A craft studio sells small hand-worked toys to children over three and to adults who keep them on a desk. It wants a clothespin painter automaton: a spring clothespin carrying a little painter who faces a picture on an easel. When the user pinches the pin in one hand, the painter bows and strokes a brush down the picture. When the user lets go, the painter stands up again unaided. The brush must come close to the picture but never touch it.

Users will pinch far harder than they need to, let the pin slip from their fingers at full squeeze, and knock it off tables. Between uses it stands on a shelf, indoors and dry. No wire end may be left where it can scratch.

The studio works in wood, wire and card, in small batches. It has no moulding or press tools, and each toy is fitted together by hand.

| Target | Value |
|---|---|
| Yearly volume | 200 |
| Overall size, at most | 85 x 40 x 75 mm |
| Mass, at most | 15 g |
| Picture, at least | 20 x 30 mm |
| Pinch for a full stroke, at most | 10 N |
| Handle travel, at most | 3 mm |
| Force holding the jaws shut at rest, at least | 2.5 N |
| Painter's bow, at least | 12° |
| Brush stroke down the picture, at least | 6 mm |
| Nearest gap, brush to picture | 0.5 to 2 mm |
| Hard pinch without damage | 70 N |
| Lean left after slipping off at full squeeze, at most | 1° |
| Drop onto a floor | 750 mm |
| Stands on a shelf sloping | 8° |
| Life | 10,000 squeezes |

**Design reasoning**

**What one small pinch must do**

1. *Load cases.* There are four: an ordinary pinch, a 70 N pinch, fingers slipping off at full squeeze, and a drop. The handles may move 3 mm, yet the painter must bow 12°. The linkage therefore has to magnify, and any excess travel is magnified too.

2. *Pin size.* Each half is 72 x 10 x 5.5 mm, with the coil 43 mm from the jaw tips and 29 mm of handle behind it. Opening by 4.2° moves the handle tips 29 x sin 4.2° = 2.1 mm.

**Painter and easel on the same rocking half**

3. *Feet in the upper jaw.* The easel has to stand on the upper half, which covers the lower one. If the painter stood on the lower jaw, the easel would rock away from him by 35 x sin 4.2° = 2.6 mm at brush height. With both on the upper half, only the bow changes the brush gap.

4. *A link to the lower jaw makes the bow.* The hips are 34 mm from the coil, so they rise 34 x sin 4.2° = 2.5 mm. The link holds the chest down at an eye 8.1 mm in front of them. 2.5 / 8.1 gives 17.7° of turn, of which 4.2° is the pin's own. Closing the four pivots exactly gives a bow of 13.6° on the legs. An eye 12 mm forward would give only about 8°.

5. *Wire, not thread.* The doll leans 12.5° at rest, so its weight already lies in front of the hips. A thread could pull it down but not push it up.

**A link that springs back**

6. The link is 0.8 mm brass with 38.7 mm between eyes. It buckles at π²EI/L² = π² x 110,000 x 0.0201 / 38.7² = 14.6 N. I design it for 5 N. Its bend over the chest stands about 3 mm off the line of push, so the stress there is 5 x 3 / 0.050 = 300 MPa, and more as the wire bows. Half-hard brass, at about 330 MPa, leaves too little, so the wire is hard-drawn, at about 600 MPa.

7. Each eye is 1.6 mm inside and turns on a 1.5 mm steel pin. The lower eye sits in a pocket in the lower jaw, 0.3 mm above the base. The upper jaw has a 2 x 3.8 mm slot that passes the 3.2 mm eye and gives the wire room to sway. A free tail runs out behind the shoulders and ends in a loop.

**Ending the stroke before the picture**

8. Without a stop the handles would close through 16°. The brush nears the picture by 6.8 mm in 4.2°, about 1.6 mm per degree on average and 1.2 mm at the end, and would strike it about one degree later. A bamboo wedge under the upper handle lands flat on the lower one at 4.2°. Routing it into the upper half would need a second profile; as a separate piece, it lets both halves share one.

9. The wedge lies under the finger, so a hard pinch goes straight through it: 70 / (6 x 8) = 1.5 MPa.

**Spring**

10. It is 1.2 mm spring steel with just over 8½ turns, wound up 45° with the jaws shut. At about 2.9 N·mm per degree it gives 132 N·mm shut and 144 N·mm open. Its arms pass the flanks and keep the halves in line.

**Figure and easel**

11. *Legs.* There are two, pushed in from either side. A single wire would have to be bent after threading. Each foot is flattened to key it upright in the jaw.

12. *Wire.* Legs, arms and easel use 1.5 mm aluminium 5052-H32, which fingers can bend back after a knock. About 300 mm is used: 1.4 g, against 4.2 g in steel, which would break the mass limit.

13. *Doll.* It is beech, 37.5 mm tall and 16.5 mm across. A bent arm carries the brush so that it faces the canvas nearly square at full squeeze.

14. *Easel.* The front legs hook into the coil and the back leg is glued through the upper handle. This tripod leaves a fingertip 10 mm of handle, and a cloth roll covers the wire beside it. The card carries a 26.5 x 37.5 mm canvas.

**Making 200 a year**

- Pin halves: routed on their side from bamboo strip, grain lengthwise, then drilled in a jig and tumbled. The profile runs right across the width.
- Stop: sawn from a planed, bevelled bamboo strip and tumbled.
- Spring: coiled in one run, plated and baked.
- Doll: turned and painted, then drilled and slotted, so its bearings stay bare.
- Legs, arms, easel wires and link: bent on a wire former. The link's eyes and stem come from one run, which fixes their distance.
- Cards and cloth: laser-cut flat. The rolls are wound with glue.
- Bought: two ISO 2338 pins, 1.5 x 5 mm.

**Order of assembly**

1. Hook the spring into the lower half, hold it wound up with pliers, and let the upper half down on the coil.
2. Glue on the stop.
3. Put the roll on the easel stand. Hook the stand into the coil and swing its back leg into the handle. Add the far leg.
4. Glue card, canvas, spacer and backing into a pocket, and slide it down over the wires with glue.
5. Pass the link through the doll, loop first, and pin it. Add arms and brush.
6. Lower the figure, drop the link's eye through the upper jaw, and pin it.
7. Push each leg into jaw and hip at once. Glue only the feet.
8. Bend the elbow to set the brush gap at full squeeze.

**Check against the brief**

- Volume, 200: met; no moulds or press tools are needed.
- Size: met, 74 x 32 x 67 mm.
- Mass: met, 13 g.
- Picture: met, 26.5 x 37.5 mm.
- Pinch: met before friction. 144 N·mm gives 5.0 N at the tips, 6.0 N mid-finger and 7.6 N hard against the roll.
- Handle travel: met, 2.1 mm at the tips.
- Jaws shut: met, 132 / 37.5 = 3.5 N.
- Bow: 13.6° as drawn, but not shown across the tolerances. An error of 0.1 mm each on the stop and both handle faces could leave about 11°, under the 12° asked. The full stack must be worked out before release, and the stop thinned to suit.
- Stroke: 7.3 mm as drawn; the same errors could leave about 6 mm, with nothing to spare, so it hangs on the same stack.
- Gap: met in a slow pinch, 1.2 mm once set. How far the painter swings on when a fast pinch hits the stop is still to be calculated and tried. The brush starts about 8 mm off and comes close only at the end of the stroke.
- 70 N pinch: met by calculation. At the very tips the handle bends over the stop's edge: 70 x 2.6 mm / 5.8 mm³ = 31 MPa, low for bamboo along the grain.
- Lean after a slip: to be tested; estimated at 0.3°, and only with hard-drawn wire.
- Drop: to be tested.
- Slope: met. The centre of mass is about 25 mm up, so it tips sideways at atan(5 / 25) = 11.3°, or 10.2° with the edges eased by 0.5 mm.
- Life: to be tested.
- Wire ends: met. All lie inside holes, notches, cards or cloth except the end of the link's tail, which is turned back into its loop.

**Trade-offs I accept**

- An error of 0.1 mm at the stop moves the brush about 0.3 mm, hence the elbow adjustment.
- The hip hole has only 0.1 mm of play. This keeps the painter steady, but damp beech may bind.
- The narrow pin makes sideways tipping the weak direction.

design.py (build123d, millimetres) builds the pieces and their assembly, and ends with product, the parts list, where each made piece names the folder of its shop programs. Its other words: bodies: what moves as one, the first standing still; joins: how the copies of a body hold; joints: a tree, each at 0 in the pose drawn; flexible: thin and springy; stops: copies that meet at the end of a range; loops: pins that close a linkage; springs: their two ends; order: each copy with the way it comes from, and how far; show: about six seconds of the product at work; yearly: how many are made in a year; spec: the ratings, loads, sizes and flows of such a product; turn: leaves its place by turning; tolerances: datums, sizes and fits that matter, by piece.

FILE: design.py
"""Clothespin painter automaton: pinching the pin bows a peg doll, whose brush strokes down the canvas."""
from math import asin, atan2, degrees, hypot, radians, tan

from build123d import *


# Pin halves: x runs from the jaw tips, z from the faces on which the jaws shut
PIN_L, PIN_W, HALF_T = 72, 10, 5.5  # the long edges, which tumbling eases, are drawn sharp
MOUTH_L, TIP_T, TIP_R = 5.5, 1.4, 0.7
GRIPS = [(17.5, 7, 2.7), (30.5, 4.5, 1.8)]  # place, length, depth
NOTCH_X, NOTCH_DEPTH, NOTCH_R, RAMP_ANGLE = 27, 1.5, 1.5, 35
RELIEF_D, RELIEF_ANGLE = 4.2, 60  # the notch is countersunk under the spring's bend
COIL_X, SEAT_PLAY = 43, 0.05
FOOT_X, FOOT_Z = 9, HALF_T / 2
KEYWAY_W, KEYWAY_H = 3, 0.7  # the foot hole is opened along the grain for the flats of the feet
GUIDE_X, GUIDE_W, GUIDE_L = 17.8, 2, 3.8  # the link's hole is drawn out, to pass its eye and its sway
ANCHOR_X, ANCHOR_Z, POCKET_L = 15, -3.6, 5  # the lower eye is pinned in a pocket under the grip notch

# Handle stop: it lies under the finger and ends the stroke before the brush meets the canvas
STOP_R, STOP_L, STOP_W = 23, 6, 8  # flush with the far flank, and wide against a pinch off centre

# Torsion spring
SPRING_D, COIL_R, SPRING_Y, SPRING_BEND = 1.2, 2.1, 5.9, 2.4
COIL_TURNS, PRELOAD = 8, 45  # wound up by this many degrees with the jaws shut, for a pinch of 5 to 6 N

# Doll: z runs up from its base, x to its front
BODY_D, BASE_R, SHOULDER_Z, SHOULDER_R = 16.5, 1, 22, 4
NECK_D, NECK_R = 10, 0.8
HEAD_D, HEAD_Z, DOLL_H = 15.5, 30, 37.5
HIP_X, HIP_Z = 1, 4.5
ARM_Z, ARM_YAW = 15, 18
SOCKET_DEPTH = 4  # both ends of the loop arm are glued in the left side
SLOT_Z, SLOT_W, SLOT_H = 19.5, 2.5, 4.5
EYE_X, EYE_Z = 6, 19.2  # the link's upper eye is pinned in the slot
LEAN = 12.5

# Legs and arms, of the same wire as the easel stand
WIRE_GRADE = "aluminium 5052-H32"  # a knock bends it, and fingers bend it back
WIRE_D, WIRE_BEND, WIRE_HOLE = 1.5, 2.25, 1.6
END_GAP = 0.5  # room beyond a wire's end in a hole
LEG_H, HIP_Y, ANKLE_Y = 19, 11, 6.8
FLAT_L, FLAT_W, FLAT_T, FLAT_RUN = 2.5, 2.9, 0.6, 1.8  # each foot is hammered flat and bedded in epoxy
SHOULDER_REACH, ELBOW_R, LOOP_ARM_L = 10, 5, 8
ELBOW, WRIST, BRUSH_TIP = (15.3, -8, 19.8), (15, -7, 31.5), (31.1, -6.2, 34)

# Link, of hard-drawn brass wire that springs back when the jaws snap shut; it comes finished off the wire former
LINK_GRADE = "brass C260"
LINK_D, CHEST_BEND, CHEST_REACH, TAIL_RISE = 0.8, 3, 2.8, 1.5
TAIL_L, LOOP_R, LOOP_ANGLE, LOOP_END = 17.5, 1.6, 235, 1.8
EYE_R, EYE_PITCH = 1.2, 0.85  # it is coiled into an eye at its foot, and into another inside the chest
DOWEL_D, DOWEL_L, DOWEL_HOLE = 1.5, 5, 1.55  # each eye turns on an ISO 2338 pin
DOWEL_DEPTH = (PIN_W + DOWEL_L) / 2  # both go in from the far side, to the end of a blind hole

# Easel: x runs across the card, y up from its foot, z out of its face
EASEL_TILT, CARD_T = 17.5, 0.5
PANEL_W, PANEL_H, PANEL_Y = 32, 47.5, 11.5
POST_W, PLINTH_W, PLINTH_H, PLINTH_R = 5.5, 11, 7, 1.5
CANVAS_W, CANVAS_H, CANVAS_Y = 26.5, 37.5, 17.5
BACKING_W, BACKING_Y, BACKING_SLANT = 17, 8, 4
BACKING_TOP = 50
SPACER_Y = 13  # easel card, spacer and backing card form a pocket in which the wires are glued

# Easel stand: both front legs hook into the coil, and the near one runs on as the back leg
AXLE_HALF, KNEE_Y, CARD_OFFSET = 9.5, 8, 2.25
SPINE_TOP, FORK_X, FORK_Y = 42, 1, 20  # they climb behind the card, and the back leg comes down between them
PROP_R, PROP_Y = 18, -2.5
ANKLE_L = 1  # its end is glued through the upper handle

# Cloth rolls
CLOTH_T, GLUE = 0.5, 0.02  # rolls and canvas are of the thinnest stock cloth
HALF_TURNS, CUFF_HALF_TURNS = 6, 4
BRUSH_L, CUFF_L, ROLL_L, ROLL_LIFT = 10, 1, 8, 0.5

# Degrees that the jaws open, the doll bows on its legs, and the link sways in the doll
SQUEEZE, BOW, SWAY = 4.2, 13.6, 9.8

# The four pivots of the linkage are PIVOT, HIP, EYE and ANCHOR
PIN = Pos(0, 0, HALF_T)
PIVOT = PIN * Pos(COIL_X, 0, 0)
ANCHOR = PIN * Pos(ANCHOR_X, 0, ANCHOR_Z)
FEET = PIN * Pos(FOOT_X, 0, FOOT_Z)
HIP = FEET * Pos(0, 0, LEG_H)
DOLL = HIP * Rot(Y=LEAN) * Pos(-HIP_X, 0, -HIP_Z)
EYE = DOLL * Pos(EYE_X, 0, EYE_Z)

# The arm hole is turned so that the brush shoulder leads
CHEST = Plane(Pos(0, 0, ARM_Z) * Rot(Z=ARM_YAW) * Plane.YZ.location)
HAND = Plane(BRUSH_TIP, z_dir=Vector(WRIST) - BRUSH_TIP)
BRUSH = DOLL * HAND.location

# The link from its anchor: stem and tail are tangent to the eyes; the tail sinks in the slot as the doll bows
TAIL = Vector(-1, 0, 0).rotate(Axis.Y, LEAN + TAIL_RISE)
LINK_SPAN = EYE.position - ANCHOR.position
EYE_TOP = LINK_SPAN + TAIL.rotate(Axis.Y, 90) * EYE_R
STEM_TOP = EYE_TOP - TAIL * CHEST_REACH
STEM_FOOT = Vector(EYE_R, 0, 0).rotate(Axis.Y, degrees(atan2(STEM_TOP.X, STEM_TOP.Z) - asin(EYE_R / STEM_TOP.length)))
LINK = ANCHOR * Rot(X=-degrees(atan2(EYE_PITCH / 2, LINK_SPAN.Z)))  # the upper eye lies in the middle of its slot

# The spring from the middle of its coil: each arm is tangent to the coil and ends in a notch
SPRING_TIP = Vector(NOTCH_X - COIL_X, PIN_W / 2 - END_GAP, HALF_T - NOTCH_DEPTH + SPRING_D / 2)
SPRING_SLOPE = degrees(atan2(SPRING_TIP.Z, -SPRING_TIP.X) + asin(COIL_R / hypot(SPRING_TIP.X, SPRING_TIP.Z)))
COIL_ANGLE = 360 * COIL_TURNS + 180 + 2 * SPRING_SLOPE
COIL_PITCH = 2 * SPRING_Y * 360 / COIL_ANGLE
SEAT_R = COIL_R + (SPRING_D + SEAT_PLAY) / 2

# The front legs' ends lie against the top of the coil's bore; the card stands on the deck, the top of the pin
AXLE = PIVOT * Pos(0, 0, COIL_R - (SPRING_D + WIRE_D) / 2)
DECK_H = 2 * HALF_T - AXLE.position.Z
EASEL = Plane((0, 0, 0), x_dir=(0, -1, 0), z_dir=Vector(-1, 0, 0).rotate(Axis.Y, EASEL_TILT))
CARD_BACK = EASEL.offset(CARD_OFFSET)
CARD = AXLE * CARD_BACK.location * Pos(0, (DECK_H - CARD_BACK.origin.Z) / EASEL.y_dir.Z)
SPINES = Plane(AXLE.inverse() * CARD).offset(-WIRE_D / 2)

# The handles taper from the coil; the stop lies under the upper one
TAPER = degrees(atan2(HALF_T - TIP_T, PIN_L - COIL_X))
HANDLE_T = HALF_T - PROP_R * tan(radians(TAPER))
STOP = PIVOT * Rot(Y=-TAPER) * Pos(STOP_R, PIN_W / 2, 0) * Rot(X=90)
STOP_SLOPE = tan(radians(2 * TAPER - SQUEEZE))

# The back leg ends in a peg, curved about the axle so that it swings into its hole
PEG_FROM, PEG_MID, PEG_TO = (degrees(asin((DECK_H - depth) / PROP_R)) for depth in (HANDLE_T, HANDLE_T / 2, 0))
PEG_HOLE = PIN.inverse() * AXLE * Rot(Y=-PEG_MID) * Pos(PROP_R, PROP_Y, 0)
ANKLE = Vector(PROP_R, PROP_Y, ANKLE_L).rotate(Axis.Y, -PEG_TO)
PROP = Plane(ANKLE, z_dir=SPINES.from_local_coords((FORK_X, FORK_Y)) - ANKLE)


def half_profile():
    """The side view that both halves of the pin share."""
    with BuildSketch() as profile:
        Polygon((0, HALF_T), (0, HALF_T - TIP_T), (MOUTH_L, 0), (COIL_X, 0),
                (PIN_L, HALF_T - TIP_T), (PIN_L, HALF_T), align=None)
        fillet(profile.vertices().filter_by(lambda v: v.Y > 0), TIP_R)
        for x, length, depth in GRIPS:
            radius = depth / 2 + length**2 / (8 * depth)
            with Locations((x, depth - radius)):
                Circle(radius, mode=Mode.SUBTRACT)
        with Locations((COIL_X, 0)):
            Circle(SEAT_R, mode=Mode.SUBTRACT)
        # The spring's notch: steep toward the jaw, ramped toward the handle
        with BuildLine():
            floor = CenterArc((NOTCH_X, HALF_T - NOTCH_DEPTH + NOTCH_R), NOTCH_R, 180, 90 + RAMP_ANGLE)
            ramp = PolarLine(floor @ 1, HALF_T, RAMP_ANGLE)
            Line(ramp @ 1, floor @ 0)
        make_face(mode=Mode.SUBTRACT)
    return profile.sketch


def plain_half():
    """Either half before it is drilled."""
    with BuildPart() as half:
        with BuildSketch(Plane.XZ):
            add(half_profile())
        extrude(amount=PIN_W / 2, both=True)
        with Locations(Plane((NOTCH_X, -PIN_W / 2, HALF_T), z_dir=(0, -1, 0))):
            CounterSinkHole(SPRING_D / 2, RELIEF_D / 2, counter_sink_angle=RELIEF_ANGLE)
    return half.part


def foot_keyway():
    """The end view of the foot hole: as high as the wire in the middle, and as thin as the flats at its sides."""
    with BuildSketch() as keyway:
        Rectangle(KEYWAY_W, KEYWAY_H)
        Rectangle(KEYWAY_H, WIRE_HOLE)
        make_hull()
    return keyway.sketch


def make_upper_half():
    """The rocking half, with holes for the easel's back leg, the link and the feet."""
    with BuildPart() as half:
        add(plain_half())
        with Locations(PEG_HOLE):
            Hole(WIRE_HOLE / 2)
        with BuildSketch(), Locations((GUIDE_X, 0)):
            SlotOverall(GUIDE_L, GUIDE_W)
        extrude(amount=HALF_T, mode=Mode.SUBTRACT)
        with BuildSketch(Plane.XZ), Locations((FOOT_X, FOOT_Z)):
            add(foot_keyway())
        extrude(amount=PIN_W / 2, both=True, mode=Mode.SUBTRACT)
    return half.part


def make_lower_half():
    """The base, slotted for the link's lower eye and drilled for its pin."""
    with BuildPart() as half:
        add(plain_half(), rotation=(180, 0, 0))
        with BuildSketch(), Locations((ANCHOR_X, EYE_PITCH / 2)):
            SlotOverall(POCKET_L, GUIDE_W)
        extrude(amount=-HALF_T, mode=Mode.SUBTRACT)
        with Locations(Plane((ANCHOR_X, PIN_W / 2, ANCHOR_Z), z_dir=(0, 1, 0))):
            Hole(DOWEL_HOLE / 2, DOWEL_DEPTH)
    return half.part


def make_handle_stop():
    """A wedge whose sole lands flat on the lower handle."""
    ends = (-STOP_L / 2, STOP_L / 2)
    with BuildPart() as stop:
        with BuildSketch():
            Polygon(*[(x, -(STOP_R + x) * STOP_SLOPE) for x in ends], *[(-x, 0) for x in ends], align=None)
        extrude(amount=STOP_W)
    return stop.part


def bent(path, diameter):
    """Round wire along a centre line."""
    with BuildPart() as wire:
        with BuildSketch(Plane(path @ 0, z_dir=path % 0)):
            Circle(diameter / 2)
        sweep(path=path)
    return wire.part


def spring_arm_path():
    """From the tip in the upper notch, down the near flank, to the underside of the coil."""
    root = Vector(0, -SPRING_Y, -COIL_R).rotate(Axis.Y, SPRING_SLOPE)
    with BuildLine() as path:
        FilletPolyline(SPRING_TIP, (SPRING_TIP.X, -SPRING_Y, SPRING_TIP.Z), root, radius=SPRING_BEND)
    return path.wire()


def make_spring():
    """The coil is the pin's fulcrum; its two like arms cross and press the jaws shut."""
    arm = spring_arm_path()
    near_end = Vector(0, -SPRING_Y, 0)
    helix = Helix(COIL_PITCH, 2 * SPRING_Y, COIL_R, lefthand=True)
    coil = Plane(near_end, x_dir=arm @ 1 - near_end, z_dir=(0, 1, 0)) * helix
    with BuildPart() as spring:
        with BuildSketch(Plane(arm @ 1, z_dir=arm % 1)):
            Circle(SPRING_D / 2)
        sweep(path=[coil.trim(i / COIL_TURNS, (i + 1) / COIL_TURNS) for i in range(COIL_TURNS)], is_frenet=True)
        with Locations(Rot(X=0), Rot(X=180)):
            add(bent(arm, SPRING_D))
    return spring.part


def doll_profile():
    """Half the doll's outline: body, neck and a ball head with a small flat crown."""
    with BuildSketch() as profile:
        with BuildLine():
            body = FilletPolyline((0, 0), (BODY_D / 2, 0), (BODY_D / 2, SHOULDER_Z), (0, SHOULDER_Z),
                                  radius=[BASE_R, SHOULDER_R])
            Line(body @ 1, body @ 0)
        make_face()
        Rectangle(NECK_D / 2, HEAD_Z, align=Align.MIN)
        with Locations((0, HEAD_Z)):
            Circle(HEAD_D / 2)
        Rectangle(BODY_D, DOLL_H, align=Align.MIN, mode=Mode.INTERSECT)
        fillet(profile.vertices().filter_by(lambda v: abs(v.X - NECK_D / 2) < 0.01), NECK_R)
    return profile.sketch


def make_doll():
    """A peg doll, drilled for the legs, the arms, the loop arm's second end and the pin, and slotted for the link."""
    with BuildPart() as doll:
        with BuildSketch(Plane.XZ):
            add(doll_profile())
        revolve(axis=Axis.Z)
        with Locations(Plane((HIP_X, 0, HIP_Z), z_dir=(0, 1, 0))):
            Hole(WIRE_HOLE / 2)
        with Locations(Plane(CHEST.origin, z_dir=CHEST.x_dir)):
            Hole(WIRE_HOLE / 2)
        with Locations(Plane(CHEST.from_local_coords((BODY_D / 2, 2 * WIRE_BEND)), z_dir=CHEST.x_dir)):
            Hole(WIRE_HOLE / 2, SOCKET_DEPTH)
        with Locations(Plane((EYE_X, BODY_D / 2, EYE_Z), z_dir=(0, 1, 0))):
            Hole(DOWEL_HOLE / 2, (BODY_D + DOWEL_L) / 2)
        with BuildSketch(Plane.YZ), Locations((0, SLOT_Z)):
            SlotOverall(SLOT_H, SLOT_W, rotation=90)
        extrude(amount=BODY_D, both=True, mode=Mode.SUBTRACT)
    return doll.part


def leg_path(toe=0):
    """From the foot in the jaw up to the stub on which the doll's hip turns; toe shortens the foot."""
    with BuildLine(Plane.YZ) as path:
        FilletPolyline((END_GAP + toe, 0), (ANKLE_Y, 0), (HIP_Y, LEG_H), (END_GAP, LEG_H), radius=WIRE_BEND)
    return path.wire()


def make_leg():
    """The flat of its foot keys it upright in the jaw. A pair comes from one run, so that both are equally high."""
    with BuildPart() as leg:
        with BuildSketch(Plane.ZX.offset(END_GAP + FLAT_L)) as flat:
            Rectangle(FLAT_T, FLAT_W)
        with BuildSketch(Plane.ZX.offset(END_GAP + FLAT_L + FLAT_RUN)):
            Circle(WIRE_D / 2)
        loft()
        extrude(flat.sketch, -FLAT_L)
        add(bent(leg_path(FLAT_L + FLAT_RUN), WIRE_D))
    return leg.part


def brush_arm_path():
    """From the hand inside the brush to the shank in the chest."""
    shoulder, shank = (CHEST.from_local_coords((x, 0)) for x in (-SHOULDER_REACH, BODY_D / 2 - SOCKET_DEPTH))
    with BuildLine() as path:
        FilletPolyline(HAND.offset(WIRE_D).origin, WRIST, ELBOW, shoulder, shank, radius=[ELBOW_R, ELBOW_R, WIRE_BEND])
    return path.wire()


def make_brush_arm():
    """Its elbow is bent a little at assembly, to set the brush clear of the canvas at full squeeze."""
    return bent(brush_arm_path(), WIRE_D)


def loop_arm_path():
    """A hairpin, out of the left side and back into the shoulder."""
    with BuildLine() as path:
        lower = Line((0, 0), (LOOP_ARM_L, 0))
        elbow = JernArc(lower @ 1, lower % 1, WIRE_BEND, 180)
        Line(elbow @ 1, (0, 2 * WIRE_BEND))
    return path.wire()


def make_loop_arm():
    return bent(loop_arm_path(), WIRE_D)


def link_stem_path():
    """From the upper eye over the chest, and down in front of the doll to the lower eye."""
    with BuildLine() as path:
        FilletPolyline(EYE_TOP, STEM_TOP, STEM_FOOT, radius=CHEST_BEND)
    return path.wire()


def link_tail_path():
    """From the upper eye, free through the shoulders, to the loop."""
    with BuildLine(Plane.XZ) as path:
        tail = Line(EYE_TOP, EYE_TOP + TAIL * TAIL_L)
        loop = JernArc(tail @ 1, TAIL, LOOP_R, LOOP_ANGLE)
        Line(loop @ 1, loop @ 1 + (loop % 1) * LOOP_END)
    return Pos(0, -EYE_PITCH, 0) * path.wire()


def make_link():
    """Stem, tail and two eyes, each of one turn."""
    turn = Helix(EYE_PITCH, EYE_PITCH, EYE_R)
    with BuildPart() as eye:
        with BuildSketch(Plane.XZ), Locations((EYE_R, 0)):
            Circle(LINK_D / 2)
        sweep(path=turn, is_frenet=True)
    with BuildPart() as link:
        add([bent(path, LINK_D) for path in (link_stem_path(), link_tail_path())])
        with Locations(Plane((0, 0, 0), x_dir=STEM_FOOT, z_dir=(0, 1, 0)),
                       Plane(LINK_SPAN, x_dir=EYE_TOP - LINK_SPAN, z_dir=(0, -1, 0))):
            add(eye.part)
    return link.part


def make_link_pin():
    with BuildPart() as pin:
        Cylinder(DOWEL_D / 2, DOWEL_L, align=(Align.CENTER, Align.CENTER, Align.MIN))
        chamfer(pin.edges().filter_by(GeomType.CIRCLE), DOWEL_D / 10)
    return pin.part


def front_leg_path(side):
    """From inside the coil, up past the pin's flank, and on behind the card; side is 1 near and -1 far."""
    stub = [EASEL.from_local_coords((side * x, 0)) for x in (END_GAP, AXLE_HALF)]
    spine = [SPINES.from_local_coords((FORK_X + side * 2 * WIRE_BEND, y)) for y in (KNEE_Y, SPINE_TOP)]
    with BuildLine() as path:
        FilletPolyline(*stub, *spine, radius=WIRE_BEND)
    return path.wire()


def stand_path():
    """The near leg, a hairpin behind the card, and the back leg down to its peg."""
    with BuildLine(SPINES) as top:
        hairpin = CenterArc((FORK_X + WIRE_BEND, SPINE_TOP), WIRE_BEND, 0, 180)
    with BuildLine(Plane.XZ.offset(-PROP_Y)) as end:
        peg = CenterArc((0, 0), PROP_R, PEG_TO, PEG_FROM - PEG_TO)
    with BuildLine() as path:
        add([front_leg_path(1), top.line])
        FilletPolyline(hairpin @ 1, SPINES.from_local_coords((FORK_X, FORK_Y)), ANKLE, peg @ 0, radius=WIRE_BEND)
        add(end.line)
    return path.wire()


def make_easel_stand():
    return bent(stand_path(), WIRE_D)


def make_easel_leg():
    return bent(front_leg_path(-1), WIRE_D)


def make_easel_card():
    """Plinth, post and panel in one."""
    upright = (Align.CENTER, Align.MIN)
    with BuildPart() as card:
        with BuildSketch() as outline:
            Rectangle(PLINTH_W, PLINTH_H, align=upright)
            fillet(outline.vertices().group_by(Axis.Y)[-1], PLINTH_R)
            Rectangle(POST_W, PANEL_Y, align=upright)
            with Locations((0, PANEL_Y)):
                Rectangle(PANEL_W, PANEL_H, align=upright)
        extrude(amount=CARD_T)
    return card.part


def make_canvas():
    with BuildPart() as canvas:
        with BuildSketch():
            Rectangle(CANVAS_W, CANVAS_H, align=(Align.CENTER, Align.MIN))
        extrude(amount=CLOTH_T)
    return canvas.part


def make_spacer_card():
    """Mount board as thick as the wire, cut out round the three strands behind the card."""
    upright = (Align.CENTER, Align.MIN)
    with BuildPart() as card:
        with BuildSketch(), Locations((0, SPACER_Y)):
            Rectangle(BACKING_W, BACKING_TOP - SPACER_Y, align=upright)
            Rectangle(4 * WIRE_BEND + WIRE_HOLE, SPINE_TOP + WIRE_BEND + WIRE_D - SPACER_Y, align=upright,
                      mode=Mode.SUBTRACT)
        extrude(amount=WIRE_D)
    return card.part


def make_backing_card():
    """White card glued over the wires and notched for the back leg; its near corner hangs just below the panel."""
    side = BACKING_W / 2
    with BuildPart() as card:
        with BuildSketch():
            Polygon((-side, BACKING_Y + BACKING_SLANT), (side, BACKING_Y), (side, BACKING_TOP), (-side, BACKING_TOP),
                    align=None)
            SlotCenterPoint((0, BACKING_Y), (0, FORK_Y), 2 * WIRE_D, mode=Mode.SUBTRACT)
        extrude(amount=CARD_T)
    return card.part


def roll_radius(half_turn):
    """The inside radius of each half turn of a cloth strip that is wound to fit the wire."""
    return WIRE_D / 2 + GLUE + half_turn * (CLOTH_T + GLUE) / 2


def spiral(half_turns):
    """The end view of a cloth roll."""
    with BuildSketch() as section:
        for i in range(half_turns):
            centre = (i % 2 * (CLOTH_T + GLUE) / 2, 0)
            with BuildLine():
                inner = CenterArc(centre, roll_radius(i), 180 * i, 180)
                outer = CenterArc(centre, roll_radius(i) + CLOTH_T, 180 * i, 180)
                Line(inner @ 0, outer @ 0)
                Line(inner @ 1, outer @ 1)
            make_face()
    return section.sketch


def make_brush():
    with BuildPart() as brush:
        with BuildSketch():
            add(spiral(HALF_TURNS))
        extrude(amount=BRUSH_L)
        with BuildSketch(Plane.XY.offset(BRUSH_L)):
            add(spiral(CUFF_HALF_TURNS))
        extrude(amount=CUFF_L)
    return brush.part


def make_foot_roll():
    with BuildPart() as roll:
        with BuildSketch():
            add(spiral(HALF_TURNS))
        extrude(amount=ROLL_L)
    return roll.part


if __name__ == "__main__":
    assembly = Compound(children=[
        PIN * make_lower_half(),  # Lower half-1
        PIN * make_upper_half(),  # Upper half-1
        STOP * make_handle_stop(),  # Handle stop-1
        PIVOT * make_spring(),  # Spring-1
        *[FEET * Rot(Z=angle) * make_leg() for angle in (180, 0)],  # Leg
        DOLL * make_doll(),  # Doll-1
        DOLL * make_brush_arm(),  # Brush arm-1
        DOLL * CHEST.location * Pos(BODY_D / 2 - SOCKET_DEPTH + END_GAP, 0) * make_loop_arm(),  # Loop arm-1
        BRUSH * make_brush(),  # Brush-1
        LINK * make_link(),  # Link-1
        *[pivot * Pos(0, DOWEL_L / 2, 0) * Rot(X=90) * make_link_pin() for pivot in (ANCHOR, EYE)],  # Link pin
        AXLE * make_easel_stand(),  # Easel stand-1
        AXLE * make_easel_leg(),  # Easel leg-1
        CARD * make_easel_card(),  # Easel card-1
        CARD * Pos(0, CANVAS_Y, CARD_T) * make_canvas(),  # Canvas-1
        CARD * Pos(FORK_X, 0, -WIRE_D) * make_spacer_card(),  # Spacer card-1
        CARD * Pos(FORK_X, 0, -WIRE_D - CARD_T) * make_backing_card(),  # Backing card-1
        AXLE * PROP.offset(ROLL_LIFT).location * Rot(Z=90) * make_foot_roll(),  # Foot roll-1
    ])

FAR, NEAR = [0, 1, 0], [0, -1, 0]
LOWER_TIP, UPPER_TIP = (PIVOT.position + SPRING_TIP.rotate(Axis.X, angle) for angle in (180, 0))

PIN_DATUMS = [Vector(FOOT_X, 0, 0), Vector(MOUTH_L, PIN_W / 2, FOOT_Z), Vector(COIL_X, 0, SEAT_R)]  # jaw, flank, seat
HANDLE_FACE = Vector(COIL_X + PROP_R, 0, HALF_T - HANDLE_T)
SHANK = CHEST.from_local_coords((0, WIRE_D / 2))
COARSE, MEDIUM, DRILLED = "ISO 2768-cL", "ISO 2768-mK", {"size": "H12", "position": 0.2}
product = {
    "name": "Clothespin painter automaton",
    "yearly": 200,
    "pieces": {
        "Lower half": {"folder": "lower_half", "material": "bamboo", "finish": "bamboo"},
        "Upper half": {"folder": "upper_half", "material": "bamboo", "finish": "bamboo"},
        "Handle stop": {"folder": "handle_stop", "material": "bamboo", "finish": "bamboo"},
        "Spring": {"folder": "spring", "material": "spring steel", "finish": "zinc steel", "flexible": True},
        "Leg": {"folder": "leg", "material": WIRE_GRADE, "finish": "aluminium"},
        "Doll": {"folder": "doll", "material": "beech", "finish": "#c0202c paint"},
        "Brush arm": {"folder": "brush_arm", "material": WIRE_GRADE, "finish": "aluminium"},
        "Loop arm": {"folder": "loop_arm", "material": WIRE_GRADE, "finish": "aluminium"},
        "Brush": {"folder": "brush", "material": "fabric", "finish": "#a01c2c fabric"},
        "Link": {"folder": "link", "material": LINK_GRADE, "finish": "brass"},
        "Link pin": {"bought": f"ISO2338 {DOWEL_D}x{DOWEL_L}"},
        "Easel stand": {"folder": "easel_stand", "material": WIRE_GRADE, "finish": "aluminium"},
        "Easel leg": {"folder": "easel_leg", "material": WIRE_GRADE, "finish": "aluminium"},
        "Easel card": {"folder": "easel_card", "material": "card", "finish": "#8a4a2a paint"},
        "Canvas": {"folder": "canvas", "material": "fabric", "finish": "#cc1838 fabric"},
        "Spacer card": {"folder": "spacer_card", "material": "card", "finish": "white card"},
        "Backing card": {"folder": "backing_card", "material": "card", "finish": "white card"},
        "Foot roll": {"folder": "foot_roll", "material": "fabric", "finish": "#a01c2c fabric"},
    },
    "bodies": {
        "base": ["Lower half-1", "Spring-1", "Link pin-1"],  # only the spring's lower arm stands still
        "upper": ["Upper half-1", "Handle stop-1", "Leg-1", "Leg-2", "Easel stand-1", "Easel leg-1", "Foot roll-1",
                  "Backing card-1", "Spacer card-1", "Easel card-1", "Canvas-1"],
        "painter": ["Doll-1", "Brush arm-1", "Loop arm-1", "Brush-1", "Link pin-2"],
        "link": ["Link-1"],
    },
    "joins": [
        ["Leg-1", "Upper half-1", "glue"],
        ["Leg-2", "Upper half-1", "glue"],
        ["Link pin-1", "Lower half-1", "glue"],
        ["Link pin-2", "Doll-1", "glue"],
        ["Brush arm-1", "Doll-1", "glue"],
        ["Loop arm-1", "Doll-1", "glue"],
        ["Brush-1", "Brush arm-1", "glue"],
        ["Easel stand-1", "Upper half-1", "glue"],
        ["Handle stop-1", "Upper half-1", "glue"],
        ["Foot roll-1", "Easel stand-1", "glue"],
        ["Spacer card-1", "Easel stand-1", "glue"],
        ["Spacer card-1", "Easel leg-1", "glue"],
        ["Backing card-1", "Spacer card-1", "glue"],
        ["Easel card-1", "Spacer card-1", "glue"],
        ["Canvas-1", "Easel card-1", "glue"],
    ],
    "joints": [
        {"name": "squeeze", "type": "hinge", "on": "base", "moves": "upper", "at": PIVOT.position, "axis": FAR,
         "range": [0, SQUEEZE]},
        {"name": "bow", "type": "hinge", "on": "upper", "moves": "painter", "at": HIP.position, "axis": FAR,
         "range": [0, BOW]},
        {"name": "sway", "type": "hinge", "on": "painter", "moves": "link", "at": EYE.position, "axis": NEAR,
         "range": [0, SWAY]},
    ],
    "loops": [{"between": ["link", "base"], "at": ANCHOR.position, "axis": FAR}],
    "stops": [
        {"joint": "squeeze", "at": 0, "between": ["Upper half-1", "Lower half-1"]},
        {"joint": "squeeze", "at": SQUEEZE, "between": ["Handle stop-1", "Lower half-1"]},
    ],
    "springs": [{"copy": "Spring-1", "from": ["base", LOWER_TIP], "to": ["upper", UPPER_TIP]}],
    "order": [
        {"put": ["Lower half-1"]},
        # The spring moves here in its fitted shape; pliers hold it wound up until the upper half is in
        {"put": ["Spring-1"], "turn": {"at": LOWER_TIP, "axis": FAR, "angle": -15}, "from": FAR, "travel": 15},
        # The upper half is carried in above the coil and the spring's lower arm, and let down on its seat
        {"put": ["Upper half-1"], "path": [[0, 0, SEAT_R], [0, 15, 0]]},
        {"put": ["Handle stop-1"], "from": NEAR, "travel": 10},
        {"group": "tripod", "steps": [
            {"put": ["Easel stand-1"]},
            {"put": ["Foot roll-1"], "from": -PROP.z_dir, "travel": 20}]},
        # The near leg hooks into the coil, and the back leg swings down into its hole
        {"put": ["@tripod"], "turn": {"at": AXLE.position, "axis": FAR, "angle": -22}, "from": NEAR, "travel": 15},
        {"put": ["Easel leg-1"], "from": FAR, "travel": 15},
        {"group": "panel", "steps": [
            {"put": ["Easel card-1"]},
            {"put": ["Canvas-1"], "from": EASEL.z_dir, "travel": 10},
            {"put": ["Spacer card-1"], "from": -EASEL.z_dir, "travel": 10},
            {"put": ["Backing card-1"], "from": -EASEL.z_dir, "travel": 10}]},
        {"put": ["@panel"], "from": EASEL.y_dir, "travel": 60},
        {"group": "figure", "steps": [
            {"put": ["Doll-1"]},
            # The link goes in at the chest, loop first; a drop of glue shuts each pin's hole behind it
            {"put": ["Link-1"], "path": [[0, 0, 0.3], DOLL.x_axis.direction * 25]},
            {"put": ["Link pin-2"], "from": FAR, "travel": 15},
            {"put": ["Brush arm-1"], "from": -CHEST.x_dir.rotate(Axis.Y, LEAN), "travel": 20},
            {"put": ["Loop arm-1"], "from": CHEST.x_dir.rotate(Axis.Y, LEAN), "travel": 10},
            {"put": ["Brush-1"], "from": -BRUSH.z_axis.direction, "travel": 15}]},
        # The lower eye drops through the upper jaw into its pocket
        {"put": ["@figure"], "path": [[0, 0, EYE_R], [GUIDE_X - ANCHOR_X - 0.25, -0.35, -ANCHOR_Z], [0, 0, 15]]},
        {"put": ["Link pin-1"], "from": FAR, "travel": 15},
        # Each leg goes into jaw and hip at once, so the doll lines up the two stubs while the feet set
        {"put": ["Leg-1"], "from": NEAR, "travel": 15},
        {"put": ["Leg-2"], "from": FAR, "travel": 15},
    ],
    "show": [{"move": {"squeeze": angle}, "seconds": 0.75} for angle in (SQUEEZE, 0) * 4],
    # The handles' inner faces and the stop's sole set the stroke; the holes, legs and link set the linkage
    "tolerances": {
        "Upper half": {"general": COARSE, "datums": PIN_DATUMS, "features": [
            {"at": HANDLE_FACE, "place": 0.1},
            {"at": PEG_HOLE.position, **DRILLED}]},
        "Lower half": {"general": COARSE, "datums": [at.rotate(Axis.X, 180) for at in PIN_DATUMS], "features": [
            {"at": HANDLE_FACE.rotate(Axis.X, 180), "place": 0.1},
            *[{"at": (ANCHOR_X, y, ANCHOR_Z), **DRILLED} for y in (-GUIDE_W, GUIDE_W)]]},
        "Handle stop": {"general": COARSE, "datums": [(0, 0, STOP_W / 2)], "features": [
            {"at": (0, -STOP_R * STOP_SLOPE, STOP_W / 2), "place": 0.1}]},
        "Doll": {"general": COARSE, "datums": [(0, 0, 0), (BODY_D / 2, 0, HIP_Z)], "features": [
            {"at": (HIP_X, 0, HIP_Z), **DRILLED},
            {"at": (0, 0, ARM_Z), **DRILLED},
            {"at": CHEST.from_local_coords((BODY_D / 2 - SOCKET_DEPTH / 2, 2 * WIRE_BEND)), **DRILLED},
            *[{"at": (EYE_X, y, EYE_Z), **DRILLED} for y in (-GUIDE_W, GUIDE_W)]]},
        "Leg": {"general": MEDIUM, "datums": [(0, END_GAP + FLAT_L / 2, FLAT_T / 2)], "features": [
            {"at": (0, PIN_W / 2, LEG_H + WIRE_D / 2), "size": "h11", "position": 0.7}]},
        "Brush arm": {"general": MEDIUM, "datums": [SHANK], "features": [{"at": SHANK, "size": "h11"}]},
        "Link": {"general": MEDIUM},
    },
    "spec": {
        "size": [74, 32, 67],
        "grams": 13,
        "use": "held, toy",  # not for children under three
        "drop_mm": 750,
        "work": [{"drive": "squeeze", "by": "finger", "out": "bow", "travel": 13}],
        "loads": [{"joint": "squeeze", "newtons": 70}],
    },
}
